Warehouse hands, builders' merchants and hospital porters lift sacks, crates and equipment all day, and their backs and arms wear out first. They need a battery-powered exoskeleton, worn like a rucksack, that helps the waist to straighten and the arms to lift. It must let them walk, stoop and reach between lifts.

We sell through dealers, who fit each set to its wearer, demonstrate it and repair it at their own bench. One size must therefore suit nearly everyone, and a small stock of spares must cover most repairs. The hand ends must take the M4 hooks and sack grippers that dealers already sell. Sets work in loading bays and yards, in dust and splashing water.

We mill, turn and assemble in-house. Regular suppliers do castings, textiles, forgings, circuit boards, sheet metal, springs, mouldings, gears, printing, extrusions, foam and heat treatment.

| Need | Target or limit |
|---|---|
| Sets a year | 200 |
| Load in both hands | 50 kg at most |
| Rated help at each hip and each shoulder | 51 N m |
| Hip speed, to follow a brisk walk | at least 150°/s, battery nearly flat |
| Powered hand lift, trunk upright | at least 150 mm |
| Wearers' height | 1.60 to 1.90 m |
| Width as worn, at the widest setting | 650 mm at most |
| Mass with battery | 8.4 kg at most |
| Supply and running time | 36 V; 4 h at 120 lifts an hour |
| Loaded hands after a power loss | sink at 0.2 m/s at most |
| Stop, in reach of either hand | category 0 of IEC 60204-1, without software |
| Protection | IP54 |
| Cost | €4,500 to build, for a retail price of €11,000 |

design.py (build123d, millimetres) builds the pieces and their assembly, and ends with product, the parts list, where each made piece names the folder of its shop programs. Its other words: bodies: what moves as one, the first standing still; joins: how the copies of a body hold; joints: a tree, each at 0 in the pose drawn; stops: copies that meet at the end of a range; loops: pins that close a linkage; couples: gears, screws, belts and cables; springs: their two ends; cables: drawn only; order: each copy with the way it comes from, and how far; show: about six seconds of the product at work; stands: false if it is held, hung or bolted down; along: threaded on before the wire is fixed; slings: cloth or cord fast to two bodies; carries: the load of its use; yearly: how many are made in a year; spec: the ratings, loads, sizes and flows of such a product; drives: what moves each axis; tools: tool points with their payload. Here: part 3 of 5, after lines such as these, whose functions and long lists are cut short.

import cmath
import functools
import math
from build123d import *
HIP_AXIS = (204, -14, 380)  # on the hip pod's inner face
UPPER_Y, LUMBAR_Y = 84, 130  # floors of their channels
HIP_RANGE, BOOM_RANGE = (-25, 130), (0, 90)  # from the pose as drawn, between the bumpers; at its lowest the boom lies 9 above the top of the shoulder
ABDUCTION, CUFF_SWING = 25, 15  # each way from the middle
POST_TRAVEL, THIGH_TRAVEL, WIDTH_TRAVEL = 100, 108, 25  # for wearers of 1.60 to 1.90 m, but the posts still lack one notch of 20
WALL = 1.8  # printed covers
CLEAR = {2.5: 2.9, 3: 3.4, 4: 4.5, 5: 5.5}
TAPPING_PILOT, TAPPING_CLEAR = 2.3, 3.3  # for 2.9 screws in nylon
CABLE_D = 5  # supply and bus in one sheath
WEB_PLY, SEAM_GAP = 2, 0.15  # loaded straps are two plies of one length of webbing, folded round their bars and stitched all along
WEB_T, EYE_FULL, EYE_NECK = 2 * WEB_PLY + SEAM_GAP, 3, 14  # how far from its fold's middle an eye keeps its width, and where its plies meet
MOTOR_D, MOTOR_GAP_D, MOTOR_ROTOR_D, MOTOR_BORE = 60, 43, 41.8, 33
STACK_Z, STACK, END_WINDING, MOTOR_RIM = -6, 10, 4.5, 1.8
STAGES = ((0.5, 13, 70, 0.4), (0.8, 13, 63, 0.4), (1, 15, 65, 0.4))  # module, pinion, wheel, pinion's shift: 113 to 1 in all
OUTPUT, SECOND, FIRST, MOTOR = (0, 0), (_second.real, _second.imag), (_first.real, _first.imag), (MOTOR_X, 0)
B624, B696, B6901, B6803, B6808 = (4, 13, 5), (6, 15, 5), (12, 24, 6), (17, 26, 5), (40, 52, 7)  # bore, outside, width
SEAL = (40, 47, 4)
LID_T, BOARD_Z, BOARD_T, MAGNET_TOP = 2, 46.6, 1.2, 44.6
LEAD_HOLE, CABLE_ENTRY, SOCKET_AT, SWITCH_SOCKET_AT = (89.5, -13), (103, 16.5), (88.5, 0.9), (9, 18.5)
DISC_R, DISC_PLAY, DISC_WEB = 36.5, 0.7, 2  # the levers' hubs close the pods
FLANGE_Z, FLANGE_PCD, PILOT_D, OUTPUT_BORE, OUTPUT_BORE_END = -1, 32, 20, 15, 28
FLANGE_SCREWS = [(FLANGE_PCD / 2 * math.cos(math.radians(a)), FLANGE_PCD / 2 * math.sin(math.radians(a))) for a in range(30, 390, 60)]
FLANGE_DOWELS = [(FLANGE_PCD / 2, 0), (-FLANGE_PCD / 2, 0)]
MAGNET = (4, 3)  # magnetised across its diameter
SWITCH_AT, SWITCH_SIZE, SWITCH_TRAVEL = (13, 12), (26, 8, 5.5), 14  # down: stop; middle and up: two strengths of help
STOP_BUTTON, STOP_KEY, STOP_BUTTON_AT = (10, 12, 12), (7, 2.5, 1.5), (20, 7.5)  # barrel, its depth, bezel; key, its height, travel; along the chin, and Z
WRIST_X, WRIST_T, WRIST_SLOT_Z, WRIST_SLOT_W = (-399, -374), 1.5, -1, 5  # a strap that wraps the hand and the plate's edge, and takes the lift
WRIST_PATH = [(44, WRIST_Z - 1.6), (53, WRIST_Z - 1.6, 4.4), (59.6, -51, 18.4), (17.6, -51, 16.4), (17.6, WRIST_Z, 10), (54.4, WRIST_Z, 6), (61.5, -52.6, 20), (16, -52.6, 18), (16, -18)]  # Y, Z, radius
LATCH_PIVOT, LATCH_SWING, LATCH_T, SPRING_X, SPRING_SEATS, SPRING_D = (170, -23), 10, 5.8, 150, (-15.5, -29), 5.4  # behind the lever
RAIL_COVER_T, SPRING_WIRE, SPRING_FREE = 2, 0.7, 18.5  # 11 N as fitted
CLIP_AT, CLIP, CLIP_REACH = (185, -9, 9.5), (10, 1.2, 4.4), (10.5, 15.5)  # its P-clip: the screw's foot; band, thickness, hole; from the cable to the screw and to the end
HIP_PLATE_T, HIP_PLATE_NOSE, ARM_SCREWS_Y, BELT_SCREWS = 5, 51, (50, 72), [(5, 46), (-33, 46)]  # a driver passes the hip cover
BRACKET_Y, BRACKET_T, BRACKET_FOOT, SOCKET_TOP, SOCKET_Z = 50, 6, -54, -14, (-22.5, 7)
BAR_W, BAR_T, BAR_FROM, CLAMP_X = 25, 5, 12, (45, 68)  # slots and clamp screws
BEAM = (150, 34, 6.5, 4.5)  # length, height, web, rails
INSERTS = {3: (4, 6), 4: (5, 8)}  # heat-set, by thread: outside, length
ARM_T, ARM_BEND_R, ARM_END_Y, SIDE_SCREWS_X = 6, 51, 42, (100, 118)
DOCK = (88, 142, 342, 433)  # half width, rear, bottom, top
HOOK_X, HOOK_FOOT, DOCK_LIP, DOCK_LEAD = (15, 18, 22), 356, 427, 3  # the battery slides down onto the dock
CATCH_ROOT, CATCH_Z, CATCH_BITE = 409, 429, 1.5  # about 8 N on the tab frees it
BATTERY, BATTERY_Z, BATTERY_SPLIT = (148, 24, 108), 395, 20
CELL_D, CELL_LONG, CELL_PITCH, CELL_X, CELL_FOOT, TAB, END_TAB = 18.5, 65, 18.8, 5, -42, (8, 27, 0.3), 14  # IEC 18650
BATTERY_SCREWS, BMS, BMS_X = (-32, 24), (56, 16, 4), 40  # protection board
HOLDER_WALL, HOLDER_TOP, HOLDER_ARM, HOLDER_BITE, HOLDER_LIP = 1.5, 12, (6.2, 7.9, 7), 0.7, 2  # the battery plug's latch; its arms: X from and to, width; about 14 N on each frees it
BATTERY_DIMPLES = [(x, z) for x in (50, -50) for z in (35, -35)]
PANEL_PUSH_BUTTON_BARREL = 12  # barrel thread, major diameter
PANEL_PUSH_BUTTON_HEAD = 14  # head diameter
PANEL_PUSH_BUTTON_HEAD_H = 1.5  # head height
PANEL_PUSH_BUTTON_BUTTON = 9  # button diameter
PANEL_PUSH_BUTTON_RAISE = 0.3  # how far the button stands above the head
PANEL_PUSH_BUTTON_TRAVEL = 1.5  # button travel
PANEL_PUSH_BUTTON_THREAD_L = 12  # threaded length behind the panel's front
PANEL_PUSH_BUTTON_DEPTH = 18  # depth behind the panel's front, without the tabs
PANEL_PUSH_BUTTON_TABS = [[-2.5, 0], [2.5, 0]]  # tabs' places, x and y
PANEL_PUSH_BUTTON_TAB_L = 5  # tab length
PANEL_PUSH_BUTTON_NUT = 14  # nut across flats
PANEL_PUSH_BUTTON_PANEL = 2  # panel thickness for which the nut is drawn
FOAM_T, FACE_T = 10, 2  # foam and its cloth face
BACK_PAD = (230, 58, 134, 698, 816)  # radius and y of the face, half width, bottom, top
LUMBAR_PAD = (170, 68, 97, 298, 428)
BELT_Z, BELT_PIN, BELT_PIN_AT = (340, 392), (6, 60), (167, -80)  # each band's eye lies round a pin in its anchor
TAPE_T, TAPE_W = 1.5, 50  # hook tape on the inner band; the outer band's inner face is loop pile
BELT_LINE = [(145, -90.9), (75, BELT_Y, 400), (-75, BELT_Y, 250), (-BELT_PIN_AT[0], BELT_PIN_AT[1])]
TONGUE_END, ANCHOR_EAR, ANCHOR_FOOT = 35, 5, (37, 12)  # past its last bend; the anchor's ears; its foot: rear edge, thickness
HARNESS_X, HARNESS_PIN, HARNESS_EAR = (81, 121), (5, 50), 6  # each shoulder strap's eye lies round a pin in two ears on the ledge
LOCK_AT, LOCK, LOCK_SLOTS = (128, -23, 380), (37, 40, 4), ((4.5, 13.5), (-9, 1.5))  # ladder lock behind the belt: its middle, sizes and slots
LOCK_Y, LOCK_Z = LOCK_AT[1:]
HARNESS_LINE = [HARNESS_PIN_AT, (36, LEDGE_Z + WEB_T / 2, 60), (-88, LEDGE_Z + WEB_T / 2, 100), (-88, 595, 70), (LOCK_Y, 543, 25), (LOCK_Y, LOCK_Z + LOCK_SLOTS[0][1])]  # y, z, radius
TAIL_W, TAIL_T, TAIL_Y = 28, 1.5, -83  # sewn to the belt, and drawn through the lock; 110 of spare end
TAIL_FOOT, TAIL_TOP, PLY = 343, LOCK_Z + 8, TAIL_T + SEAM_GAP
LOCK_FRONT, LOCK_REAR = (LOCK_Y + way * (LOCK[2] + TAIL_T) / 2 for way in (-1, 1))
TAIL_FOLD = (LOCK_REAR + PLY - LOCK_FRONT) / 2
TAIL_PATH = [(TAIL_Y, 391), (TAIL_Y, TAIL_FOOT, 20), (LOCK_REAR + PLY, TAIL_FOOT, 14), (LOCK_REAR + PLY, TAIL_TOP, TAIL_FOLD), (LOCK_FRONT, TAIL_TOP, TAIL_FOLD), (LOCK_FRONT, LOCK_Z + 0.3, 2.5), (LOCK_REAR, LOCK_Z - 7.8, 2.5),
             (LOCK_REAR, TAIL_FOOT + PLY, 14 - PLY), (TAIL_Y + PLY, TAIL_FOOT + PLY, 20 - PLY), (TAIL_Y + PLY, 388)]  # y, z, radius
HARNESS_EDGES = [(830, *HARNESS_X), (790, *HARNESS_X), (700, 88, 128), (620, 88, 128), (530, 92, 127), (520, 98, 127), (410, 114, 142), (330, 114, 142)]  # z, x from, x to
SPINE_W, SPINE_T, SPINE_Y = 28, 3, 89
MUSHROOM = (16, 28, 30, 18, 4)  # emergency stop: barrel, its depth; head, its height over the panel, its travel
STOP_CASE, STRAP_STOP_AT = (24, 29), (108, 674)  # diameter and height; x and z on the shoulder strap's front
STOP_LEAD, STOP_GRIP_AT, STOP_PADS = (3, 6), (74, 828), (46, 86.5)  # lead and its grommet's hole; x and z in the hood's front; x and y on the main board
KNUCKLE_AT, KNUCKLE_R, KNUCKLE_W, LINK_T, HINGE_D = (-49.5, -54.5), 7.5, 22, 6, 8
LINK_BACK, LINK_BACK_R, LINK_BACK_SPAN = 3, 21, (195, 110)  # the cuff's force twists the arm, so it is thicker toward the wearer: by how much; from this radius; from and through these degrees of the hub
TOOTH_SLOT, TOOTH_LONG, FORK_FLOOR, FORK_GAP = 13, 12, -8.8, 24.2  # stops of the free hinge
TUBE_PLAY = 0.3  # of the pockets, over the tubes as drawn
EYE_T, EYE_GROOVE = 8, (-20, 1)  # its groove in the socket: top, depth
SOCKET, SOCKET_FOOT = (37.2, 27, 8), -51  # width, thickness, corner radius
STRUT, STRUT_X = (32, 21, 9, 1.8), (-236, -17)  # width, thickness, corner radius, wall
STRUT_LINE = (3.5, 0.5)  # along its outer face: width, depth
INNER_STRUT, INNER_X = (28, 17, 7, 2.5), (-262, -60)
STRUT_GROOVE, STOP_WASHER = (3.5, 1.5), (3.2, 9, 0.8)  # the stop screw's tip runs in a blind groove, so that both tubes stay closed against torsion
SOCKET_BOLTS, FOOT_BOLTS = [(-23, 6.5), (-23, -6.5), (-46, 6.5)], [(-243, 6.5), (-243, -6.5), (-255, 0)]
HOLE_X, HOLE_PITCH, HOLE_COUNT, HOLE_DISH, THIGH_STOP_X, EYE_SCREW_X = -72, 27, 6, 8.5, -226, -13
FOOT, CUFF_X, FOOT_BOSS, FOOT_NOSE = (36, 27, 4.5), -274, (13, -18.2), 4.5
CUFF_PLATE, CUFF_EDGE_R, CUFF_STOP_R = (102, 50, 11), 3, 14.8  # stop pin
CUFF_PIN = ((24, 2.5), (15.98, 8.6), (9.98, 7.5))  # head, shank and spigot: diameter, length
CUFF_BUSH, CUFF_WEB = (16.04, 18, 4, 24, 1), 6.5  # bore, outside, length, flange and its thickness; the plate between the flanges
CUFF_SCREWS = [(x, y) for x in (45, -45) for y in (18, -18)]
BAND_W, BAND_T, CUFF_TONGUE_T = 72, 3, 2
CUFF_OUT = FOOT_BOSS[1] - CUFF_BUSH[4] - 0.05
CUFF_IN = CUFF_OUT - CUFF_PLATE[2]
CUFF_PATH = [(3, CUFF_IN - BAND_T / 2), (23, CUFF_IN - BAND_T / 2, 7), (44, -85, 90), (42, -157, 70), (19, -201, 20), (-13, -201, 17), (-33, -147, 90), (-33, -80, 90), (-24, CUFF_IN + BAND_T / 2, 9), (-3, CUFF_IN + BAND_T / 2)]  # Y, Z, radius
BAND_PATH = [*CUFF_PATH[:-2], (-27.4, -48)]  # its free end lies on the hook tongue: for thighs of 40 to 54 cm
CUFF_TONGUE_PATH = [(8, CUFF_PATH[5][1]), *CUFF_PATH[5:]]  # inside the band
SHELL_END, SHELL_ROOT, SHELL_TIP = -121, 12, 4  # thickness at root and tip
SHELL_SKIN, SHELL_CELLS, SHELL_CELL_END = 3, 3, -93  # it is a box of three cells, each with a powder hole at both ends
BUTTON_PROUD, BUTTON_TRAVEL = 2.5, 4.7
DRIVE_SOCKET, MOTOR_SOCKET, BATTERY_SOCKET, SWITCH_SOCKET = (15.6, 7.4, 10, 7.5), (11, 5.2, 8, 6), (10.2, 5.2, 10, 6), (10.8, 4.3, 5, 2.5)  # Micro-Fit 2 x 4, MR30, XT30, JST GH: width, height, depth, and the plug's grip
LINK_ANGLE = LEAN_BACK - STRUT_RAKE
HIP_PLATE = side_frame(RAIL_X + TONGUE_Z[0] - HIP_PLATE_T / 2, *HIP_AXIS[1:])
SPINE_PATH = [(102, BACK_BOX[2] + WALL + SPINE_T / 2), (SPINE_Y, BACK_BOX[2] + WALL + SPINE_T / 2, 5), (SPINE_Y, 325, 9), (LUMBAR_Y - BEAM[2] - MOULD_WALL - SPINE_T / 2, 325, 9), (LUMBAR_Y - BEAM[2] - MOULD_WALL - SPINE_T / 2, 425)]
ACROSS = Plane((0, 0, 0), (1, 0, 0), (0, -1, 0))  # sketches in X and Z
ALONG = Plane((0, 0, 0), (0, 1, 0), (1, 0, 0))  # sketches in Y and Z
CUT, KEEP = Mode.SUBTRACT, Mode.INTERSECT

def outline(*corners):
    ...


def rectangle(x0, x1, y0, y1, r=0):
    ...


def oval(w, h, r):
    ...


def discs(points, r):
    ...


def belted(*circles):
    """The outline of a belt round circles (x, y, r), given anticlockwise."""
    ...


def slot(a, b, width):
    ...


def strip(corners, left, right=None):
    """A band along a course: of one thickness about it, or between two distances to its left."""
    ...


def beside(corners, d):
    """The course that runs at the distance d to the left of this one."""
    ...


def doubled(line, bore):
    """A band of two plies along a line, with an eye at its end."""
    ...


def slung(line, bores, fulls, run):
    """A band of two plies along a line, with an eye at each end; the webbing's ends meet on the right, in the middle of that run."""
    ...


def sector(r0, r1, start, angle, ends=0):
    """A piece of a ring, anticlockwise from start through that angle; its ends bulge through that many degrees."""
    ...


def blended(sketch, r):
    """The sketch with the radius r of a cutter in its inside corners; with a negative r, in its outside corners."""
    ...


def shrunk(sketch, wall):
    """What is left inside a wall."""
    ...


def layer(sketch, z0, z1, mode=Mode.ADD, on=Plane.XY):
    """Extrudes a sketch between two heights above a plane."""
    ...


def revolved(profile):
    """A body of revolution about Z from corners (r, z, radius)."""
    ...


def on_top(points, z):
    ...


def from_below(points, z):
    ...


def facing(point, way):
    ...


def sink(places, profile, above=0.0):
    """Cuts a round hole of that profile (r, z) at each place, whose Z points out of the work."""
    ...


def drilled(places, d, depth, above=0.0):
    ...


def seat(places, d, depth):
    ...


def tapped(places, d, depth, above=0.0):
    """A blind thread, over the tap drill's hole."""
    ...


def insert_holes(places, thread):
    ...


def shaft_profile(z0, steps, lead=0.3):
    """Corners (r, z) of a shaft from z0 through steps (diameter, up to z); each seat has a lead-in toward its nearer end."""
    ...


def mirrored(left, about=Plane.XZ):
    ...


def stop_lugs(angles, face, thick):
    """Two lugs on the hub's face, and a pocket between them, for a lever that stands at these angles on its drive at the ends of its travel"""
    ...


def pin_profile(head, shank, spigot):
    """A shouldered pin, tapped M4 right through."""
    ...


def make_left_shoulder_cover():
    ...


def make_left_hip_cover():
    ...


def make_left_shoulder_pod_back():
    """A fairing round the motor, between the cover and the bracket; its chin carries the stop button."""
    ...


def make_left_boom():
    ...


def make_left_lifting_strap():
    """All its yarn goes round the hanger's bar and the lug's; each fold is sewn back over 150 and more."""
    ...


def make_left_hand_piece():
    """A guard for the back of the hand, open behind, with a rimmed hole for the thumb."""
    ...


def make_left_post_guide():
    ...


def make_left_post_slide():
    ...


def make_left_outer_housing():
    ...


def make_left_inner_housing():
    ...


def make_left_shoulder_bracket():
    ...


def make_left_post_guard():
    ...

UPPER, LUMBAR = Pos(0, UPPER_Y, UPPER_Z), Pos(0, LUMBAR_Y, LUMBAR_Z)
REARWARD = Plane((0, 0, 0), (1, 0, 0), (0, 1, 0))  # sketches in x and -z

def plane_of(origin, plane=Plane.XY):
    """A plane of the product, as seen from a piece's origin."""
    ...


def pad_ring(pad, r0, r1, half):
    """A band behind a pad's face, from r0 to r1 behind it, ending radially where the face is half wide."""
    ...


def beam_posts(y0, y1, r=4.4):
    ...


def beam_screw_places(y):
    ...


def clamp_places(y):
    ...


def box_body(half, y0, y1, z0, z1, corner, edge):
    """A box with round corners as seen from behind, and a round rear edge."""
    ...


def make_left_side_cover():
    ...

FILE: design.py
def make_battery_dock():
    at, back, side, (half, rear, bottom, top), front = plane_of(LUMBAR), plane_of(LUMBAR, REARWARD), plane_of(LUMBAR, ALONG), DOCK, LUMBAR_Y - BEAM[2]
    tongue, lip, mouth, barb = HOOK_X[0] - DOCK_LEAD, HOOK_X[1] + 0.3, HOOK_X[2] + 0.5 + DOCK_LEAD, PACK.position.Y + CATCH_BITE
    with BuildPart() as dock:
        add(at.location * box_body(half, front, rear, bottom, top, 8, 5))
        add(at.location * box_body(half - WALL, front, rear - 2, bottom + WALL, top - WALL, 8 - WALL, 3), mode=CUT)
        beam_posts(BEAM[3], rear - LUMBAR_Y - 0.5)
        sink(beam_screw_places(BEAM[3] + 2), [(3.1, 0), (TAPPING_CLEAR / 2, 0), (TAPPING_CLEAR / 2, -2)], 20)
        drilled(clamp_places(rear - LUMBAR_Y), 6, 2)
        layer(oval(2 * half + 2, BAR_W + 1, 0), -BEAM[2], ARM_T + 0.5, CUT, REARWARD)
        layer(rectangle(-mouth, mouth, rear - 15, rear + 1), DOCK_LIP, top + 1, CUT, at)
        layer(rectangle(-mouth - 2, mouth + 2, rear - 9, rear - 1), CATCH_ROOT - 3.5, CATCH_ROOT, on=at)  # a bridge behind the hooks holds the catch's root
        for way in (1, -1):  # the hooks' slots, with lead-ins from the side and from behind
            layer(outline(*[(way * x, -z) for x, z in ((tongue, HOOK_FOOT), (lip, HOOK_FOOT), (lip, DOCK_LIP - 5), (lip + DOCK_LEAD, DOCK_LIP), (tongue, DOCK_LIP))]), rear - 3, rear + 1, CUT, back)
            layer(outline((rear - 2, DOCK_LIP - 4), (rear - 0.8, DOCK_LIP), (rear - 2, DOCK_LIP)), *sorted((way * lip, way * mouth)), CUT, side)
            layer(rectangle(way * tongue, way * (HOOK_X[2] + 0.5), rear - 5.3, rear - 2), HOOK_FOOT, DOCK_LIP, CUT, at)
        catch = outline((rear - 2, DOCK_LIP - 1), (rear, DOCK_LIP - 1), (rear, CATCH_Z), (barb, CATCH_Z), (barb, CATCH_Z + 1), (rear, CATCH_Z + 5), (rear - 7, top + 12, 1), (rear - 9.5, top + 10.5, 1), (rear - 2, CATCH_Z + 3))
        layer(catch, -8, 8, on=side)  # a fingertip pushed in behind the battery frees it
    return dock.part


PACK = Pos(0, DOCK[1] + 0.3, BATTERY_Z)
CELL_Y, OUTLET_FOOT = BATTERY[1] / 2, BATTERY[2] / 2 - 11
LEAD_PLUG_TOP = OUTLET_FOOT + sum(BATTERY_SOCKET[2:])
CELL_ROWS = [CELL_FOOT + k * CELL_PITCH for k in range(5)]


@functools.cache
def battery_shell():
    long, deep, high = BATTERY
    with BuildPart() as shell:
        add(box_body(long / 2, 0, deep, -high / 2, high / 2, 6, 4))
        add(box_body(long / 2 - WALL, WALL, deep - WALL - 0.4, WALL - high / 2, high / 2 - WALL, 6 - WALL, 2), mode=CUT)
        cradle = rectangle(1, deep - 1, 1 - high / 2, CELL_ROWS[-1] + 6) - discs([(CELL_Y, z) for z in CELL_ROWS], CELL_D / 2 + 0.1) - rectangle(CELL_Y - 5, CELL_Y + 5, CELL_ROWS[0], high)
        for x in (-56, -20, 18, 54):
            layer(cradle, x, x + 2, on=ALONG)
        layer(discs([(0, -z) for z in BATTERY_SCREWS], 3.6), 1, deep - 0.5, on=REARWARD)
        layer(rectangle(-4.3, 4.3, 1, deep - 5), OUTLET_FOOT, high / 2 - 1)
        layer(Pos(0, CELL_Y) * oval(5.3, 10.3, 0), OUTLET_FOOT, high / 2, CUT)  # pocket of the XT30's female half
        layer(Pos(0, CELL_Y) * oval(5.7, 10.7, 0), OUTLET_FOOT + BATTERY_SOCKET[3], high / 2, CUT)  # the plug's shroud goes in here
        layer(Pos(3, CELL_Y) * oval(6, 8, 0), OUTLET_FOOT, high / 2 - 7, CUT)  # way for its wires
        layer(oval(4, high + 2, 0) + outline((-6, -high / 2 - 1), (6, -high / 2 - 1), (0, 16 - high / 2)) + discs(BATTERY_DIMPLES, 2), deep - 0.8, deep, CUT, REARWARD)
    return shell.part


def battery_screw_places():
    return [REARWARD.location * Pos(0, -z, BATTERY[1] - 2.6) for z in BATTERY_SCREWS]


def make_battery_case():
    foot, lip, catch = (z - BATTERY_Z for z in (HOOK_FOOT, DOCK_LIP + 0.5, CATCH_Z - 0.3))
    with BuildPart() as case:
        add(battery_shell())
        layer(oval(200, 200, 0), BATTERY_SPLIT, 40, CUT, REARWARD)
        layer(oval(2 * BATTERY[0], 200, 0) & rectangle(WALL - BATTERY[0] / 2 + 6, -6, -50, BATTERY[2] / 2 - WALL), CELL_Y, 40, CUT, REARWARD)
        layer(rectangle(6, BATTERY[0] / 2 - WALL - 6, -50, BATTERY[2] / 2 - WALL), CELL_Y, 40, CUT, REARWARD)
        (x0, x1, x2), (inner, outer, wide), top = HOOK_X, HOLDER_ARM, BATTERY[2] / 2
        for way in (1, -1):
            layer(rectangle(way * x0, way * x2, -5, 0), foot, lip + 2.5)  # the hooks are closed at the top, so that the pack goes on one way up
            layer(outline((0, foot), (0, lip), (-2.6, lip), (-2.6, foot + 5), (-4.2, foot)), *sorted((way * x1, way * x2)), CUT, ALONG)
            layer(Pos(way * (inner + outer) / 2, CELL_Y) * oval(7, wide + 3.2, 0), top - 6.7, top - 1)  # a blind pocket for each arm of the plug's holder
            pocket = [(inner - 1.5, top), (inner - 1.5, top - 5.3), (outer + HOLDER_BITE + 0.5, top - 5.3), (outer + HOLDER_BITE + 0.5, top - HOLDER_LIP), (outer + 0.2, top - HOLDER_LIP), (outer + 0.2, top)]
            layer(outline(*[(way * x, z) for x, z in pocket]), -CELL_Y - wide / 2 - 0.3, 0.3 + wide / 2 - CELL_Y, CUT, ACROSS)
        layer(rectangle(-10, 10, 1, 2.6), catch - 1.5, catch + 7.5)
        layer(rectangle(-8.5, 8.5, -1, CATCH_BITE + 0.2), catch, catch + 6, CUT)  # the dock's catch drops in here
        drilled([place * Pos(0, 0, BATTERY_SPLIT - BATTERY[1] + 2.6) for place in battery_screw_places()], TAPPING_PILOT, 10)
    return case.part


def make_battery_lid():
    with BuildPart() as lid:
        add(battery_shell())
        layer(oval(200, 200, 0), -1, BATTERY_SPLIT, CUT, REARWARD)
        sink(battery_screw_places(), [(3, 0), (TAPPING_CLEAR / 2, 0), (TAPPING_CLEAR / 2, -3)], 5)
    return lid.part

def make_plug_holder():
    """About the top of the battery. The plug and the cable's sheath are potted in it; its arms are squeezed to free it"""
    (long, thick, _, _), (inner, outer, wide), barb = BATTERY_SOCKET, HOLDER_ARM, -HOLDER_LIP - 0.2
    arm = [(0, HOLDER_TOP), (outer, HOLDER_TOP, 2), (outer, barb), (outer + HOLDER_BITE + 0.2, barb), (outer + HOLDER_BITE + 0.2, barb - 0.5), (outer - 0.3, -5), (inner, -5), (inner, HOLDER_TOP - WALL, 0.8), (0, HOLDER_TOP - WALL)]
    with BuildPart() as holder:
        layer(oval(thick + 2 * HOLDER_WALL, long + 2 * HOLDER_WALL, 2), 0.1, HOLDER_TOP)
        fillet(holder.faces().sort_by(Axis.Z)[-1].edges(), 1.2)
        for way in (1, -1):
            layer(outline(*[(way * x, *rest) for x, *rest in arm]), -wide / 2, wide / 2, on=ACROSS)
        layer(oval(thick + 0.1, long + 0.1, 0.4), 0, LEAD_PLUG_TOP - BATTERY[2] / 2, CUT)
        drilled([Pos(0, 0, HOLDER_TOP)], CABLE_D + 0.2, HOLDER_TOP)
    return holder.part


def make_cell_strap():
    """Spot-welded from cell to cell"""
    with BuildPart() as strap:
        layer(oval(TAB[1], TAB[0], 2), 0, TAB[2])
    return strap.part


def make_cell_tab():
    """Takes a wire at each end of a column of cells"""
    with BuildPart() as tab:
        layer(oval(END_TAB, TAB[0], 2), 0, TAB[2])
    return tab.part


# ---------------------------------------------------------------- pads, belt and harness
def pad_layer(pad, behind, thickness, low, high):
    """A flat sheet wrapped on the pad's radius, with those corner radii below and above."""
    r, _, half, z0, z1 = pad
    half *= (r + behind) / r
    with BuildPart() as sheet:
        layer(pad_ring((r, 0), behind, behind + thickness, pad[2] + 5), -100, 100)
        layer(outline((-half, (z0 - z1) / 2, low), (half, (z0 - z1) / 2, low), (half, (z1 - z0) / 2, high), (-half, (z1 - z0) / 2, high)), -50, 100, KEEP, ACROSS)
    inside = min(sheet.faces().filter_by(GeomType.CYLINDER).sort_by(SortBy.AREA)[-2:], key=lambda face: face.center().Y)
    with BuildPart() as wrapped:
        thicken(inside, thickness, normal_override=(0, 1, 0))
    return wrapped.part


def pad_place(pad):
    return Pos(0, pad[1], (pad[3] + pad[4]) / 2)


def make_back_pad():
    return pad_layer(BACK_PAD, FACE_T, FOAM_T, 24, 20)


def make_back_pad_face():
    return pad_layer(BACK_PAD, 0, FACE_T, 24, 20)


def make_lumbar_pad():
    return pad_layer(LUMBAR_PAD, FACE_T, FOAM_T, 52, 38)


def make_lumbar_pad_face():
    return pad_layer(LUMBAR_PAD, 0, FACE_T, 52, 38)


def tongue_line():
    """Inside the belt and its tape, from the free end to the pin."""
    start, first, second, far = beside(BELT_LINE, -WEB_T - TAPE_T)
    a, b = complex(*second[:2]), complex(*far)
    end = a + TONGUE_END * (b - a) / abs(b - a)
    return [(end.real, end.imag), second, first, (*start, 30), BELT_PIN_AT]


BELT_PATH, TONGUE_PATH = (doubled(line, BELT_PIN[0]) for line in (BELT_LINE, tongue_line()))
HARNESS_PATH = slung(HARNESS_LINE[::-1], (LOCK[2], HARNESS_PIN[0]), (LOCK[1] / 2 - LOCK_SLOTS[0][1] + 0.5, EYE_FULL), 2)  # the webbing's ends lie toward the wearer


def belt_band(path):
    with BuildPart() as band:
        layer(strip(path, WEB_PLY), 0, BELT_Z[1] - BELT_Z[0])
    return band.part


def make_belt():
    return belt_band(BELT_PATH)


def make_belt_tongue():
    return belt_band(TONGUE_PATH)


def anchor_pin():
    """Y and Z of the belt's pin, about the hip plate."""
    return HIP_AXIS[1] - BELT_PIN_AT[1], BELT_PIN_AT[0] - HIP_PLATE.position.X


def anchor_screw_places(z):
    return on_top([(x + HIP_AXIS[2] - sum(BELT_Z) / 2, y) for x, y in BELT_SCREWS], z)


def make_belt_anchor():
    """About the hip plate's middle plane, level with the middle of the belt. It is smooth and closed toward the wearer."""
    (y, z), (d, long), (rear, thick), face, nose = anchor_pin(), BELT_PIN, ANCHOR_FOOT, -HIP_PLATE_T / 2, HIP_PLATE_NOSE
    high, room = (BELT_Z[1] - BELT_Z[0]) / 2 + 0.5, d / 2 + WEB_PLY + 0.5
    with BuildPart() as anchor:
        layer(outline((rear, face - thick, 6), (y + d, face - thick, d), (y + d, z + 2, d), (nose + 15, 6, 5), (nose + 1, 6, 1), (nose + 0.2, face), (rear, face)), -high - ANCHOR_EAR, high + ANCHOR_EAR, on=ALONG)
        layer(rectangle(y - room, y + 30, z - 30, z + room, room), -high, high, CUT, ALONG)  # room for the eye
        layer(rectangle(-13, 13, rear + 3, y - room - 4, 3), face - thick + 3, face, CUT)
        layer(discs([(y, z)], d / 2 + 0.05), -long / 2, high + ANCHOR_EAR, CUT, ALONG)
        insert_holes(anchor_screw_places(face), 4)
    return anchor.part


@functools.cache
def make_left_shoulder_strap():
    with BuildPart() as strap:
        layer(strip(HARNESS_PATH, WEB_PLY), 60, 160, on=plane_of(UPPER, ALONG))
        layer(outline(*[(x, z) for z, x, _ in HARNESS_EDGES], *[(x, z) for z, _, x in HARNESS_EDGES[::-1]]), -100, 150, KEEP, plane_of(UPPER, ACROSS))
    return strap.part


def make_harness_tail():
    with BuildPart() as tail:
        layer(strip(TAIL_PATH, TAIL_T), -TAIL_W / 2, TAIL_W / 2, on=ALONG)
    return tail.part


def make_stop_case():
    """Sewn to the shoulder strap through its foot; the mushroom stop is potted in it."""
    wide, high = STOP_CASE
    with BuildPart() as case:
        layer(oval(38, 48, 6), 0, 2)
        layer(discs([OUTPUT], wide / 2), 0, high)
        layer(discs([OUTPUT], wide / 2 - WALL), 0, high - 2, CUT)
        drilled([Pos(0, 0, high)], MUSHROOM[0] + 0.1, 2)
        drilled([facing((0, wide / 2, 4), (0, 1, 0))], STOP_LEAD[0] + 0.2, 4)
        layer(discs([(x, way * 20) for x in range(-15, 16, 6) for way in (1, -1)], 0.8), 0, 2, CUT)  # stitch holes
    return case.part


def make_spine_strap():
    with BuildPart() as strap:
        layer(strip(SPINE_PATH, SPINE_T), -SPINE_W / 2, SPINE_W / 2, on=plane_of(UPPER, ALONG))
    return strap.part


# ---------------------------------------------------------------- thigh
def pin_screw_points():
    return [(KNUCKLE_AT[0], KNUCKLE_AT[1] + y) for y in (7.5, -7.5)]


@functools.cache
def make_left_thigh_link():
    (x, y), half, wide = KNUCKLE_AT, KNUCKLE_W / 2, SOCKET[0] / 2 - 1
    flank = lambda deep: (TOOTH_SLOT / 2 - deep * math.sin(math.radians(ABDUCTION))) / math.cos(math.radians(ABDUCTION))
    tooth = outline((x - 2, -flank(2)), (x - 2, flank(2)), (x - TOOTH_LONG, flank(TOOTH_LONG), 0.5), (x - TOOTH_LONG, -flank(TOOTH_LONG), 0.5))
    shoulder, low, tip = x + KNUCKLE_R + 3.4, x - KNUCKLE_R, x - TOOTH_LONG - 1
    shape = outline((-8, 14), (-30, y + wide, 14), (shoulder, y + wide, 2), (shoulder, y + half, 3.1), (low - 0.3, y + half, 0.5), (low - 0.3, y + half - 4, 3.1), (tip, y + half - 4), (tip, y - half + 4), (low - 0.3, y - half + 4, 3.1), (low - 0.3, y - half, 0.5),
                    (shoulder, y - half, 3.1), (shoulder, y - wide, 2), (-6, y - wide + 8, 45), (18, -12))
    start, span = LINK_BACK_SPAN
    with BuildPart() as link:
        layer(blended(rectangle(x, 40, -LINK_T / 2 - LINK_BACK, LINK_T / 2, 1) + discs([(x, 0)], KNUCKLE_R) + tooth, 4.1), -40, 90, on=ACROSS)  # blends of the cutter's radius
        layer(blended(shape + discs([OUTPUT], DISC_R), 3.05), -10, 10, KEEP)
        layer(discs([OUTPUT], LINK_BACK_R) + sector(PILOT_D / 2, DISC_R + 1, start + span, 360 - span), -10, -LINK_T / 2, CUT)  # the hub stays thin, under the screws' heads
        stop_lugs([LINK_ANGLE - angle for angle in HIP_RANGE], LINK_T / 2, LINK_T)
        layer(discs([OUTPUT], PILOT_D / 2) + discs(FLANGE_SCREWS, CLEAR[4] / 2) + discs(FLANGE_DOWELS, 2), -LINK_T, LINK_T, CUT)
        seat([facing((x, y - half, 0), (0, -1, 0))], HINGE_D, KNUCKLE_W)
        layer(discs(pin_screw_points(), 1.5), 0, 10, CUT)  # the knuckle's inner wall, which the pin pries at, stays whole
    return link.part


def make_strut_socket():
    wide, thick, r = SOCKET
    with BuildPart() as socket:
        layer(oval(wide, thick, r), SOCKET_FOOT, KNUCKLE_R, on=ALONG)
        layer(belted((0, 0, KNUCKLE_R), (-22, thick / 2 - 4, 5), (SOCKET_FOOT - 5, thick / 2 - 4, 5), (SOCKET_FOOT - 5, 4 - thick / 2, 5), (-22, 4 - thick / 2, 5)), -wide, wide, KEEP, ACROSS)
        layer(oval(FORK_GAP, 2 * thick, 0), FORK_FLOOR, KNUCKLE_R, CUT, ALONG)
        layer(oval(KNUCKLE_W, TOOTH_SLOT, 3.1), -TOOTH_LONG - 0.7, FORK_FLOOR, CUT, ALONG)
        layer(oval(STRUT[0] + TUBE_PLAY, STRUT[1] + TUBE_PLAY, STRUT[2]), SOCKET_FOOT, STRUT_X[1], CUT, ALONG)
        layer(discs([OUTPUT], 5), -wide, wide, CUT, ACROSS)
        layer(discs(SOCKET_BOLTS, 2.1), -thick, thick, CUT)
        layer(rectangle(SOCKET_FOOT - 5, EYE_GROOVE[0], -EYE_T / 2 - 0.2, EYE_T / 2 + 0.2, 3.2), wide / 2 - EYE_GROOVE[1], wide, CUT, ACROSS)
        tapped([facing((EYE_SCREW_X, -wide / 2, 0), (0, -1, 0))], 3, 5)
    return socket.part


def make_socket_eye():
    """On the socket's rear face, where its tooth keeps it from turning; it stows a hand piece or a grip."""
    rear, (top, deep) = -SOCKET[0] / 2, EYE_GROOVE
    tooth = [(SOCKET_FOOT + 1, rear + deep - 0.3), (top - 4, rear + deep - 0.3), (top - 3, rear)]
    with BuildPart() as eye:
        layer(outline((EYE_SCREW_X + 5, rear), (EYE_SCREW_X + 5, rear - 4, 2), (-24, rear - 4, 20), (-49, rear - 25, 3), (-61, rear - 11, 3), *tooth) - slot((-41, rear - 7.5), (-48, rear - 13), 6), -EYE_T / 2, EYE_T / 2)
        drilled([facing((EYE_SCREW_X, rear - 4, 0), (0, -1, 0))], CLEAR[3], 4)
    return eye.part


def tube(section, span):
    wide, thick, r, wall = section
    layer(oval(wide, thick, r) - oval(wide - 2 * wall, thick - 2 * wall, r - wall), *span, on=ALONG)


def strut_bolt_points():
    """For either side."""
    return sorted({(x, way * y) for x, y in SOCKET_BOLTS for way in (1, -1)})


def strut_hole_points():
    return [(HOLE_X - k * HOLE_PITCH, 0) for k in range(HOLE_COUNT)]


def make_strut():
    half, (wide, deep) = STRUT[1] / 2, STRUT_LINE
    with BuildPart() as strut:
        tube(STRUT, STRUT_X)
        layer(discs(strut_bolt_points(), 2.1), -STRUT[1], STRUT[1], CUT)
        sink(from_below(strut_hole_points(), -half), [(HOLE_DISH / 2, 0), (3.25, 3.25 - HOLE_DISH / 2), (3.25, -half)])  # dished for a fingertip
        drilled(from_below([(THIGH_STOP_X, 0)], -half), 3, half)
        layer(rectangle(STRUT_X[0] - 1, STRUT_X[1] + 1, -wide / 2, wide / 2), half - deep, half, CUT)
    return strut.part


def make_inner_strut():
    with BuildPart() as strut:
        tube(INNER_STRUT, INNER_X)
        layer(discs(FOOT_BOLTS, 2.1), -STRUT[1], STRUT[1], CUT)
        layer(discs([(HOLE_X, 0)], 3.15), -STRUT[1], 0, CUT)
        layer(slot((THIGH_STOP_X - 0.5, 0), (THIGH_STOP_X + THIGH_TRAVEL - 0.25, 0), STRUT_GROOVE[0]), -STRUT[1], STRUT_GROOVE[1] - INNER_STRUT[1] / 2, CUT)
    return strut.part


def make_strut_foot():
    (wide, thick, r), (boss, face), top, nose = FOOT, FOOT_BOSS, STRUT_X[0], CUFF_X - FOOT_NOSE
    notch = CUFF_STOP_R * math.sin(math.radians(CUFF_SWING)) + 2
    with BuildPart() as foot:
        layer(oval(wide, thick, r), nose - boss - 3, top, on=ALONG)
        layer(belted((nose, 0, boss + 1.5), (INNER_X[0] + 2, 4 - wide / 2, 5), (top + 5, 4 - wide / 2, 5), (top + 5, wide / 2 - 4, 5), (INNER_X[0] + 2, wide / 2 - 4, 5)), -thick, thick, KEEP)
        layer(slot((nose, 0), (CUFF_X, 0), 2 * boss), face, 0)
        layer(rectangle(nose - 2 * boss, CUFF_X - CUFF_STOP_R + 2.8, -notch, notch, 2.05), face, face + 3, CUT)  # the cuff's stop pin swings in here
        layer(oval(INNER_STRUT[0] + TUBE_PLAY, INNER_STRUT[1] + TUBE_PLAY, INNER_STRUT[2]), INNER_X[0], top, CUT, ALONG)
        layer(discs(FOOT_BOLTS, 2.1), -thick, thick, CUT)
        layer(discs([(CUFF_X, 0)], CLEAR[4] / 2), face, thick, CUT)
        seat(from_below([(CUFF_X, 0)], face), 10, CUFF_PIN[2][1] + 0.5)
    return foot.part


def make_cuff_plate():
    high, wide, _ = CUFF_PLATE
    with BuildPart() as plate:
        layer(oval(high, wide, 7), CUFF_IN, CUFF_OUT)
        fillet(plate.faces().sort_by(Axis.Z)[-1].edges(), CUFF_EDGE_R)
        layer(discs([OUTPUT], CUFF_STOP_R + 3.2), CUFF_IN, CUFF_OUT - CUFF_WEB, CUT)  # room for the pin's head
        seat(on_top([OUTPUT], CUFF_OUT), CUFF_BUSH[1], CUFF_WEB)
        layer(discs([(-CUFF_STOP_R, 0)], 2) + discs(CUFF_SCREWS, CLEAR[4] / 2), CUFF_IN, CUFF_OUT, CUT)
        layer(discs([(-26, 13), (-26, -13), (-24, 0)], 2.25) + slot((-32, 0), (-55, 0), 4.4), CUFF_IN, CUFF_OUT, CUT)
    return plate.part


def make_cuff_pin():
    with BuildPart() as pin:
        add(revolved(pin_profile(*CUFF_PIN)))
    return pin.part


def make_thigh_shell():
    """A hook inside the band, which presses on the front of the thigh; it tapers as its bending moment does."""
    inside, (ay, az, _), (by, bz, _) = CUFF_IN - BAND_T, CUFF_PATH[2], CUFF_PATH[3]
    end = (ay + (by - ay) * (SHELL_END - az) / (bz - az), SHELL_END)
    high, half = CUFF_PLATE[0] / 2, BAND_W / 2 - 3
    root = outline((-15, inside - 1), (-15, inside - SHELL_ROOT), (13.5, inside - SHELL_ROOT, 10), (ay - 9.5, az - 3, 80), (end[0] - BAND_T / 2 - SHELL_TIP + 0.3, SHELL_END + 1), (ay - 3, az, 85), (20.5, inside - 1, 4))
    hook = strip([(-15, CUFF_PATH[0][1]), *CUFF_PATH[1:3], end], -BAND_T / 2, -BAND_T / 2 - SHELL_TIP) + root
    cell, pitch = shrunk(hook & rectangle(-20, 60, SHELL_CELL_END, 0), SHELL_SKIN), (2 * half - SHELL_SKIN) / SHELL_CELLS
    with BuildPart() as shell:
        layer(hook, -half, half, on=ALONG)
        layer(oval(2 * high - 2, 30, 0), inside - SHELL_ROOT, inside)
        layer(rectangle(-half, half, -15, -3), inside, CUFF_IN - CUFF_TONGUE_T + 0.3)  # pinches the hook tongue
        for x in [(k - (SHELL_CELLS - 1) / 2) * pitch for k in range(SHELL_CELLS)]:
            layer(cell, x - (pitch - SHELL_SKIN) / 2, x + (pitch - SHELL_SKIN) / 2, CUT, ALONG)
            drilled([facing((x, -15, inside - SHELL_ROOT / 2), (0, -1, 0)), facing((x, end[0], SHELL_CELL_END + 6), (0, 1, 0))], 5, 6.2)
        for way in (1, -1):
            layer(Pos(way * (high - 6), 0) * oval(11, 46, 4), inside - SHELL_ROOT - 1, CUFF_IN)
            layer(Pos(way * (high - 6), 0) * oval(11 - 2 * SHELL_SKIN, 24, 2), inside - SHELL_ROOT - 1 + SHELL_SKIN, CUFF_IN, CUT)
            ear = outline((way * (BAND_W / 2 - 6), SHELL_END - 6), (way * (high - 4), SHELL_END - 6, 4), (way * (high - 4), SHELL_END + 10, 4), (way * (BAND_W / 2), SHELL_END + 21), (way * (BAND_W / 2 - 6), SHELL_END + 21))
            layer(ear, -end[0] + 2, -end[0] + 20, on=ACROSS)  # keeps the band on the shell
            layer(shrunk(ear, SHELL_SKIN), -end[0] + 2 + SHELL_SKIN, -end[0] + 20 - SHELL_SKIN, CUT, ACROSS)
            drilled([facing((way * (high - 9), end[0] - 2, SHELL_END + 1), (0, 1, 0))], 4, 18)
        insert_holes(on_top(CUFF_SCREWS, CUFF_IN), 4)
    return shell.part


def make_cuff_band():
    with BuildPart() as band:
        layer(strip(BAND_PATH, BAND_T), -BAND_W / 2, BAND_W / 2, on=ALONG)
    return band.part


# ---------------------------------------------------------------- the right side
def make_right_shoulder_cover():
    return mirrored(make_left_shoulder_cover())


def make_right_hip_cover():
    return mirrored(make_left_hip_cover())


def make_right_shoulder_pod_back():
    return mirrored(make_left_shoulder_pod_back())


def make_right_thigh_link():
    return mirrored(make_left_thigh_link())


def make_right_boom():
    return mirrored(make_left_boom())


def make_right_lifting_strap():
    return mirrored(make_left_lifting_strap())


def make_right_hand_piece():
    return mirrored(make_left_hand_piece())


def make_right_post_guide():
    return mirrored(make_left_post_guide())


def make_right_post_slide():
    return mirrored(make_left_post_slide())


def make_right_outer_housing():
    return mirrored(make_left_outer_housing())


def make_right_inner_housing():
    return mirrored(make_left_inner_housing())


def make_right_shoulder_bracket():
    return mirrored(make_left_shoulder_bracket())


def make_right_post_guard():
    return mirrored(make_left_post_guard())


def make_right_side_cover():
    return mirrored(make_left_side_cover(), Plane.YZ)


def make_right_shoulder_strap():
    return mirrored(make_left_shoulder_strap(), Plane.YZ)


# ---------------------------------------------------------------- bought parts
def ring(bore, outer, z0, z1):
    return revolved([(bore / 2, z0), (outer / 2, z0), (outer / 2, z1), (bore / 2, z1)])


def hexagon(across):
    with BuildSketch() as sketch:
        RegularPolygon(across / 2, 6, major_radius=False)
    return sketch.sketch


def make_button_screw(d, length):
    head, high, key = {2.5: (4.7, 1.4, 1.5), 3: (5.7, 1.65, 2), 4: (7.6, 2.2, 2.5), 5: (9.5, 2.75, 3)}[d]
    with BuildPart() as screw:
        add(revolved([(0, -length), (0.38 * d, -length), (d / 2, 0.12 * d - length), (d / 2, 0), (head / 2, 0), (head / 2, 0.2 * high), (0.36 * head, high, 0.25 * head), (0, high)]))
        layer(hexagon(key), 0.35 * high, high, CUT)
    return screw.part


def make_tapping_screw(length):
    with BuildPart() as screw:
        add(revolved([(0, -length), (0.3, -length), (1.45, 2.3 - length), (1.45, 0), (2.75, 0), (2.75, 2.4, 1.1), (0, 2.4)]))
        layer(oval(3, 0.7, 0) + oval(0.7, 3, 0), 1.1, 2.4, CUT)
    return screw.part


def make_nut():
    with BuildPart() as nut:
        layer(hexagon(7) - discs([OUTPUT], 2), 0, 3.2)
    return nut.part


def make_dowel(d, length):
    return revolved([(0, 0), *shaft_profile(0, [(d, length)], 0.1 * d), (0, length)])


def make_inner_ring(size):
    bore, outer, width = size
    r, rim = bore / 2, (bore + (outer - bore) / 3 - 0.1) / 2
    return revolved([(r, 0.2), (r + 0.2, 0), (rim, 0), (rim, width), (r + 0.2, width), (r, width - 0.2)])


def make_outer_ring(size):
    bore, outer, width = size
    inner = 47.8 if size == B6808 else bore + (outer - bore) / 3 + 0.1
    return revolved([(inner / 2, 0), *shaft_profile(0, [(outer, width)]), (inner / 2, width)])


def make_output_inner_ring():
    """With the balls and their cage."""
    bore, _, width = B6808
    return revolved([(bore / 2, 0), (22.1, 0), (22.1, 2), (23.85, 2), (23.85, width - 2), (22.1, width - 2), (22.1, width), (bore / 2, width)])


def make_shaft_seal():
    bore, outer, width = SEAL
    return revolved([(bore / 2 + 0.8, 0), (outer / 2, 0), (outer / 2, width), (outer / 2 - 1, width), (outer / 2 - 1, 1), (bore / 2 + 1.5, 1), (bore / 2 + 1.2, width - 0.5), (bore / 2, width - 0.8), (bore / 2, width - 1.3)])


def make_stator_stack():
    with BuildPart() as stack:
        add(ring(MOTOR_GAP_D, MOTOR_D, 0, STACK))
        with PolarLocations(MOTOR_GAP_D / 2, 18):
            Box(2.4, 1.2, 2 * STACK + 1, mode=CUT)  # slot mouths
    return stack.part


def make_stator_windings():
    inner, outer = MOTOR_GAP_D / 2 + 1.3, MOTOR_D / 2 - MOTOR_RIM
    with BuildPart() as windings:
        for z0, z1 in ((0, -END_WINDING), (STACK, STACK + END_WINDING)):
            add(revolved([(inner, z0), (outer, z0), (outer, z1, 1.5), (inner, z1, 1.5)]))
    return windings.part


def make_magnet_ring():
    return ring(MOTOR_BORE, MOTOR_ROTOR_D, -2, STACK + 2)


def make_encoder_magnet():
    return make_dowel(*MAGNET)


def make_key(key):
    width, length, _, _ = key
    with BuildPart() as part:
        layer(slot((-(length - width) / 2, 0), ((length - width) / 2, 0), width), 0, width)
    return part.part


def make_flanged_bush(long):
    return revolved([(4.02, 1), (7.5, 1), (7.5, 0), (5, 0), (5, 1.7 - long), (4.7, 1 - long), (4.02, 1 - long)])


def make_cuff_bush():
    bore, outer, long, flange, thick = CUFF_BUSH
    return revolved([(bore / 2, thick), (flange / 2, thick), (flange / 2, 0), (outer / 2, 0), (outer / 2, thick - long + 0.5), (outer / 2 - 0.3, thick - long), (bore / 2, thick - long)])


def make_insert(thread):
    outside, long = INSERTS[thread]
    return ring(thread, outside, -long, 0)


def make_wrist_strap():
    """Hook on one face and loop on the other: it closes on itself."""
    with BuildPart() as strap:
        layer(strip(WRIST_PATH, WRIST_T), (WRIST_X[0] - WRIST_X[1]) / 2, (WRIST_X[1] - WRIST_X[0]) / 2, on=ALONG)
    return strap.part


def make_cuff_tongue():
    with BuildPart() as tongue:
        layer(strip(CUFF_TONGUE_PATH, -BAND_T / 2, -BAND_T / 2 - CUFF_TONGUE_T), -BAND_W / 2, BAND_W / 2, on=ALONG)
    return tongue.part


def make_belt_tape():
    line = tongue_line()
    with BuildPart() as tape:
        layer(strip([*line[:3], line[3][:2]], -WEB_T / 2, -WEB_T / 2 - TAPE_T), -TAPE_W / 2, TAPE_W / 2)
    return tape.part


def make_ladder_lock():
    wide, long, thick = LOCK
    with BuildPart() as lock:
        layer(oval(wide, long, 3) - [rectangle(3.2 - wide / 2, wide / 2 - 3.2, *span, 0.8) for span in LOCK_SLOTS], -thick / 2, thick / 2, on=ACROSS)
        layer(discs([(LOCK_FRONT + TAIL_FOLD - LOCK_Y, TAIL_TOP - TAIL_FOLD - LOCK_Z)], TAIL_FOLD - TAIL_T / 2 - 0.02), 1 - wide / 2, wide / 2 - 1, on=ALONG)  # the raised middle bar
    return lock.part


def make_cable_clip():
    """About its screw's foot; the cable lies toward -Y."""
    (wide, thick, hole), (screw, end) = CLIP, CLIP_REACH
    r, upper = (CABLE_D + thick) / 2, 1.5 * thick + 0.2
    path = [(end, thick / 2), (-r, thick / 2, r), (-r, thick / 2 + 2 * r, r), (r, thick / 2 + 2 * r, r), (r, upper, 1 + thick / 2), (end, upper)]
    with BuildPart() as clip:
        layer(Pos(-screw, 0) * strip(path, thick), -wide / 2, wide / 2, on=ALONG)
        layer(rectangle(-wide / 2, wide / 2, -30, end - screw, 4) - discs([OUTPUT], hole / 2), 0, 10, KEEP)
    return clip.part


def make_latch_spring():
    return ring(SPRING_D - 2 * SPRING_WIRE, SPRING_D, 0, SPRING_SEATS[0] - SPRING_SEATS[1])


BUTTON_LEG = INNER_STRUT[1] / 2 - INNER_STRUT[3] - 0.25


def make_snap_button_clip():
    z = BUTTON_LEG
    with BuildPart() as clip:
        layer(strip([(5, -z), (-24, -z, 4), (-32, -2.5, 2), (-32, 2.5, 2), (-5, z + 0.2, 4), (5, z + 0.2)], 0.5), -3.5, 3.5, on=ACROSS)
    return clip.part


def make_snap_button():
    """It points to -Z through the walls of both struts."""
    tip = -STRUT[1] / 2 - BUTTON_PROUD
    return revolved([(0, -BUTTON_LEG - 0.25), (3, -BUTTON_LEG - 0.25), (3, tip, 2.7), (0, tip)])


def make_switch_body():
    long, wide, deep = SWITCH_SIZE
    with BuildPart() as body:
        layer(oval(long, wide, 3.9), -deep, 0)
        layer(oval(long + 2, wide + 2, 4.9), 0, 0.6)
        layer(oval(8, wide + 1, 0), -WALL - 1.5, -WALL - 0.05)  # barbs behind the cover's wall
        layer(slot((-SWITCH_TRAVEL / 2 + 0.05, 0), (SWITCH_TRAVEL / 2 - 0.05, 0), 4.1), -4.5, 1, CUT)
    return body.part


def make_switch_knob():
    return revolved([(0, -4.5), (2, -4.5), (2, 0.7), (3, 0.7), (3, 12, 1), (0, 12)])


def make_stop_button():
    (barrel, deep, bezel), (key, _, travel) = STOP_BUTTON, STOP_KEY
    with BuildPart() as body:
        add(revolved([(0, -deep), (barrel / 2, -deep), (barrel / 2, 0), (bezel / 2, 0), (bezel / 2, 1, 0.6), (key / 2 + 0.1, 1), (key / 2 + 0.1, -1.1 - travel), (0, -1.1 - travel)]))
        layer(oval(barrel + 1.2, 3, 0), -WALL - 1.5, -WALL - 0.05)  # barbs behind the chin's wall
        drilled([Pos(0, 0, 1)], key + 0.2, 2.1 + travel)
    return body.part


def make_stop_key():
    key, high, _ = STOP_KEY
    return revolved([(0, -1), (key / 2, -1), (key / 2, high, 1.2), (0, high)])


def make_mushroom_stop():
    barrel, deep, _, _, travel = MUSHROOM
    return revolved([(0, -deep), (barrel / 2, -deep), (barrel / 2, 0), (barrel / 2 + 2, 0), (barrel / 2 + 2, 3), (5.1, 3), (5.1, -1.1 - travel), (0, -1.1 - travel)])


def make_mushroom_head():
    _, _, head, high, travel = MUSHROOM
    return revolved([(0, -1), (5, -1), (5, travel + 3.5), (head / 2, travel + 3.5), (head / 2, high, 5), (0, high)])


def make_panel_push_button_body():
    with BuildPart() as body:
        with Locations((0, 0, PANEL_PUSH_BUTTON_HEAD_H / 2)):
            Cylinder(PANEL_PUSH_BUTTON_HEAD / 2, PANEL_PUSH_BUTTON_HEAD_H)
        chamfer(body.edges().sort_by(Axis.Z)[-1], 0.8)
        with Locations((0, 0, -PANEL_PUSH_BUTTON_THREAD_L / 2)):
            Cylinder(PANEL_PUSH_BUTTON_BARREL / 2, PANEL_PUSH_BUTTON_THREAD_L)
        with Locations((0, 0, -PANEL_PUSH_BUTTON_DEPTH / 2)):
            Cylinder(PANEL_PUSH_BUTTON_BARREL / 2 - 1, PANEL_PUSH_BUTTON_DEPTH)  # plastic switch block
        with Locations(*[(x, y, -PANEL_PUSH_BUTTON_DEPTH - PANEL_PUSH_BUTTON_TAB_L / 2) for x, y in PANEL_PUSH_BUTTON_TABS]):
            Box(0.5, 2.2, PANEL_PUSH_BUTTON_TAB_L)
        with Locations(*[Location((x, y, -PANEL_PUSH_BUTTON_DEPTH - PANEL_PUSH_BUTTON_TAB_L + 2), (0, 90, 0)) for x, y in PANEL_PUSH_BUTTON_TABS]):
            Cylinder(0.6, 1, mode=Mode.SUBTRACT)
        with Locations((0, 0, PANEL_PUSH_BUTTON_HEAD_H - 2.6 - PANEL_PUSH_BUTTON_TRAVEL)):
            Cylinder(PANEL_PUSH_BUTTON_BUTTON / 2 + 0.1, 9, align=(Align.CENTER, Align.CENTER, Align.MIN), mode=Mode.SUBTRACT)
    return body.part


def make_panel_push_button_button():
    with BuildPart() as button:
        with Locations((0, 0, PANEL_PUSH_BUTTON_HEAD_H - 2.5)):
            Cylinder(PANEL_PUSH_BUTTON_BUTTON / 2, 2.5 + PANEL_PUSH_BUTTON_RAISE, align=(Align.CENTER, Align.CENTER, Align.MIN))
        fillet(button.edges().sort_by(Axis.Z)[-1], 0.25)
    return button.part

def make_panel_push_button_nut():
    with BuildPart() as nut:
        with BuildSketch(Plane.XY.offset(-PANEL_PUSH_BUTTON_PANEL)):
            RegularPolygon(PANEL_PUSH_BUTTON_NUT / 2, 6, major_radius=False)
            Circle(PANEL_PUSH_BUTTON_BARREL / 2 + 0.04, mode=Mode.SUBTRACT)
        extrude(amount=-3)
    return nut.part


def make_grommet(hole, bore, panel, wiped=0):
    """wiped: the diameter of a sliding cable, on which a soft lip lies."""
    lip, high = hole / 2 + 1.2, 1.5
    wiper = [(bore / 2, -panel - 0.4), (wiped / 2, -panel - 0.4), (wiped / 2, 0.4 - panel), (bore / 2, 0.4 - panel)] if wiped else []
    return revolved([(bore / 2, high), (lip, high, 0.8), (lip, 0), (hole / 2, 0), (hole / 2, -panel), (lip, -panel), (lip, -panel - high, 0.8), (bore / 2, -panel - high), *wiper])


def make_cable_sleeve():
    return revolved([(CABLE_D / 2, 1), (4.5, 1, 0.6), (4.5, 0), (3.55, 0), (3.55, -BRACKET_T), (CABLE_D / 2, -BRACKET_T)])


def plug_end(size):
    """Where the wires leave the plug, from the socket's foot."""
    return size[2] + size[3]


def plug_nose(size, play):
    """Keyed by one cut corner."""
    x, y = size[0] / 2 - 0.8 - play, size[1] / 2 - 0.8 - play
    return outline((-x, -y), (x, -y), (x, y - 1.2), (x - 1.2, y), (-x, y))


def make_socket(size):
    with BuildPart() as socket:
        layer(oval(*size[:2], 0.4), 0, size[2])
        layer(plug_nose(size, 0), 0.3 * size[2], size[2], CUT)
    return socket.part


def make_plug(size, tight=0.0):
    with BuildPart() as plug:
        layer(plug_nose(size, -tight), 0.3 * size[2], size[2])
        layer(oval(*size[:2], 1), size[2], plug_end(size))
    return plug.part


def make_latching_socket(size, k=1.0):
    """k: the latch's size against that of a Micro-Fit."""
    with BuildPart() as socket:
        add(make_socket(size))
        layer(outline(*[(size[1] / 2 + k * y, z * size[2] / 10) for y, z in ((0, 6), (1.3, 6), (0, 9))]), -0.7, 0.7, on=ALONG)  # the latch's catch
    return socket.part


def make_latching_plug(size, k=1.0):
    end = 10 * plug_end(size) / size[2]
    latch = [(0, 11.5), (1.6, 11.5), (1.6, 5.9), (0.7, 5.9), (0.7, 5.2), (1.6, 4.3), (2.6, 4.3), (2.6, 14), (3.4, end), (2.3, end), (1.6, 12.7), (0, 12.7)]
    with BuildPart() as plug:
        add(make_plug(size))
        layer(outline(*[(size[1] / 2 + k * y, z * size[2] / 10) for y, z in latch]), -2, 2, on=ALONG)
    return plug.part


def make_cell():
    return revolved([(0, 0), (CELL_D / 2, 0, 0.5), (CELL_D / 2, CELL_LONG - 1.2, 0.5), (3.3, CELL_LONG - 1.2), (3.3, CELL_LONG), (0, CELL_LONG)])


def make_protection_board():
    with BuildPart() as board:
        layer(oval(*BMS[:2], 1), 0, 1.2)
        layer(oval(BMS[0] - 10, BMS[1] - 5, 0.5), -BMS[2] + 1.2, 0)
    return board.part


# ---------------------------------------------------------------- placing the copies, and the order in which they go together
PLACES, BODIES, JOINS = {}, {"lumbar frame": []}, []
JOINTS, STOPS, COUPLES, DRIVES, SPRINGS, CABLES, TOOLS = [], [], [], [], [], [], []
X, Y, Z = Vector(1, 0, 0), Vector(0, 1, 0), Vector(0, 0, 1)
FLIP = Rot(180, 0, 0)


class Fitter:
    """Puts copies on one body, in a frame given for the left side; on the right (sign -1) it mirrors them."""

    def __init__(self, body, frame=Location(), sign=1):
        self.body, self.frame, self.sign = body, frame, sign

    def at(self, place=Location(), body=None):
        return Fitter(body or self.body, self.frame * place, self.sign)

    def point(self, x=0, y=0, z=0):
        p = (self.frame * Pos(x, y, z)).position
        return [self.sign * p.X, p.Y, p.Z]

    def way(self, vector):
        return [a - b for a, b in zip(self.point(*vector), self.point())]

    def axis(self, vector):
        return [self.sign * v for v in self.way(vector)]

    def place(self, across="Y"):
        """across: the piece's own axis along which it is symmetric, or was mirrored."""
        x, z = (self.way(v * (self.sign if across == name else 1)) for name, v in (("X", X), ("Z", Z)))
        return Plane(self.point(), x, z).location

    def copy(self, name, place=Location(), across="Y", **joins):
        PLACES.setdefault(name, []).append(self.at(place).place(across))
        label = f"{name}-{len(PLACES[name])}"
        BODIES.setdefault(self.body, []).append(label)
        JOINS.extend([label, other, kind] for kind, other in joins.items())
        return label

    def put(self, copies, way=None, travel=60):
        step = {"put": [copies] if isinstance(copies, str) else copies}
        return step if way is None else {**step, "from": self.way(way), "travel": travel}

    def moved(self, copy, *moves):
        return {**self.put(copy), "path": [self.way(move) for move in moves]}

    def screws(self, name, places, travel=40, **joins):
        """Screws or pins that go in side by side, along their own axes."""
        return self.at(places[0]).put([self.copy(name, place, **joins) for place in places], Z, travel)

    def lead(self, point, way):
        return [self.body, self.point(*point), self.way(Vector(way).normalized())]


def group(name, steps):
    return {"group": name, "steps": steps}


def joint(name, kind, on, moves, at, axis, **more):
    JOINTS.append({"name": name, "type": kind, "on": on.body, "moves": moves.body, "at": moves.point(*at), "axis": moves.axis(axis) if kind == "hinge" else moves.way(axis), **more})


def stops(name, span, low, high=None):
    STOPS.extend({"joint": name, "at": at, "between": pair} for at, pair in zip(span, (low, high or low)))


def cable(d, *leads, finish="black rubber"):
    CABLES.append({"d": d, "finish": finish, "through": list(leads)})


def bearing(size, fixed_body, turning, z, shaft, way, **seated):
    """Pressed on its shaft by the inner ring, before the shaft goes into its seats."""
    rings = [turning.at(body=fixed_body).copy(f"Bearing {size} outer ring", Pos(0, 0, z), **seated), turning.copy(f"Bearing {size} inner ring", Pos(0, 0, z), press=shaft)]
    return turning.put(rings, way, 30)


def meshed(stage, wheel_at, wheel_angle, pinion_at):
    """The angle of a pinion whose teeth lie in the gaps of its wheel."""
    _, pinion, wheel, _ = STAGES[stage]
    toward = math.degrees(math.atan2(pinion_at[1] - wheel_at[1], pinion_at[0] - wheel_at[0]))
    return toward + 180 + ((toward - wheel_angle) * wheel + 180) / pinion


def key_place(seat_d, key):
    return Plane((seat_d / 2 - key[2], 0, key[3]), Z, X).location


def board_socket(point):
    """Its latch faces away from the gear case."""
    return Pos(*point, BOARD_Z) * Rot(180, 0, -90)


def switch_socket():
    return Plane((SWITCH_SOCKET_AT[0], SWITCH_SOCKET_AT[1] - SWITCH_SOCKET[2] / 2, BOARD_Z - SWITCH_SOCKET[1] / 2), X, Y).location
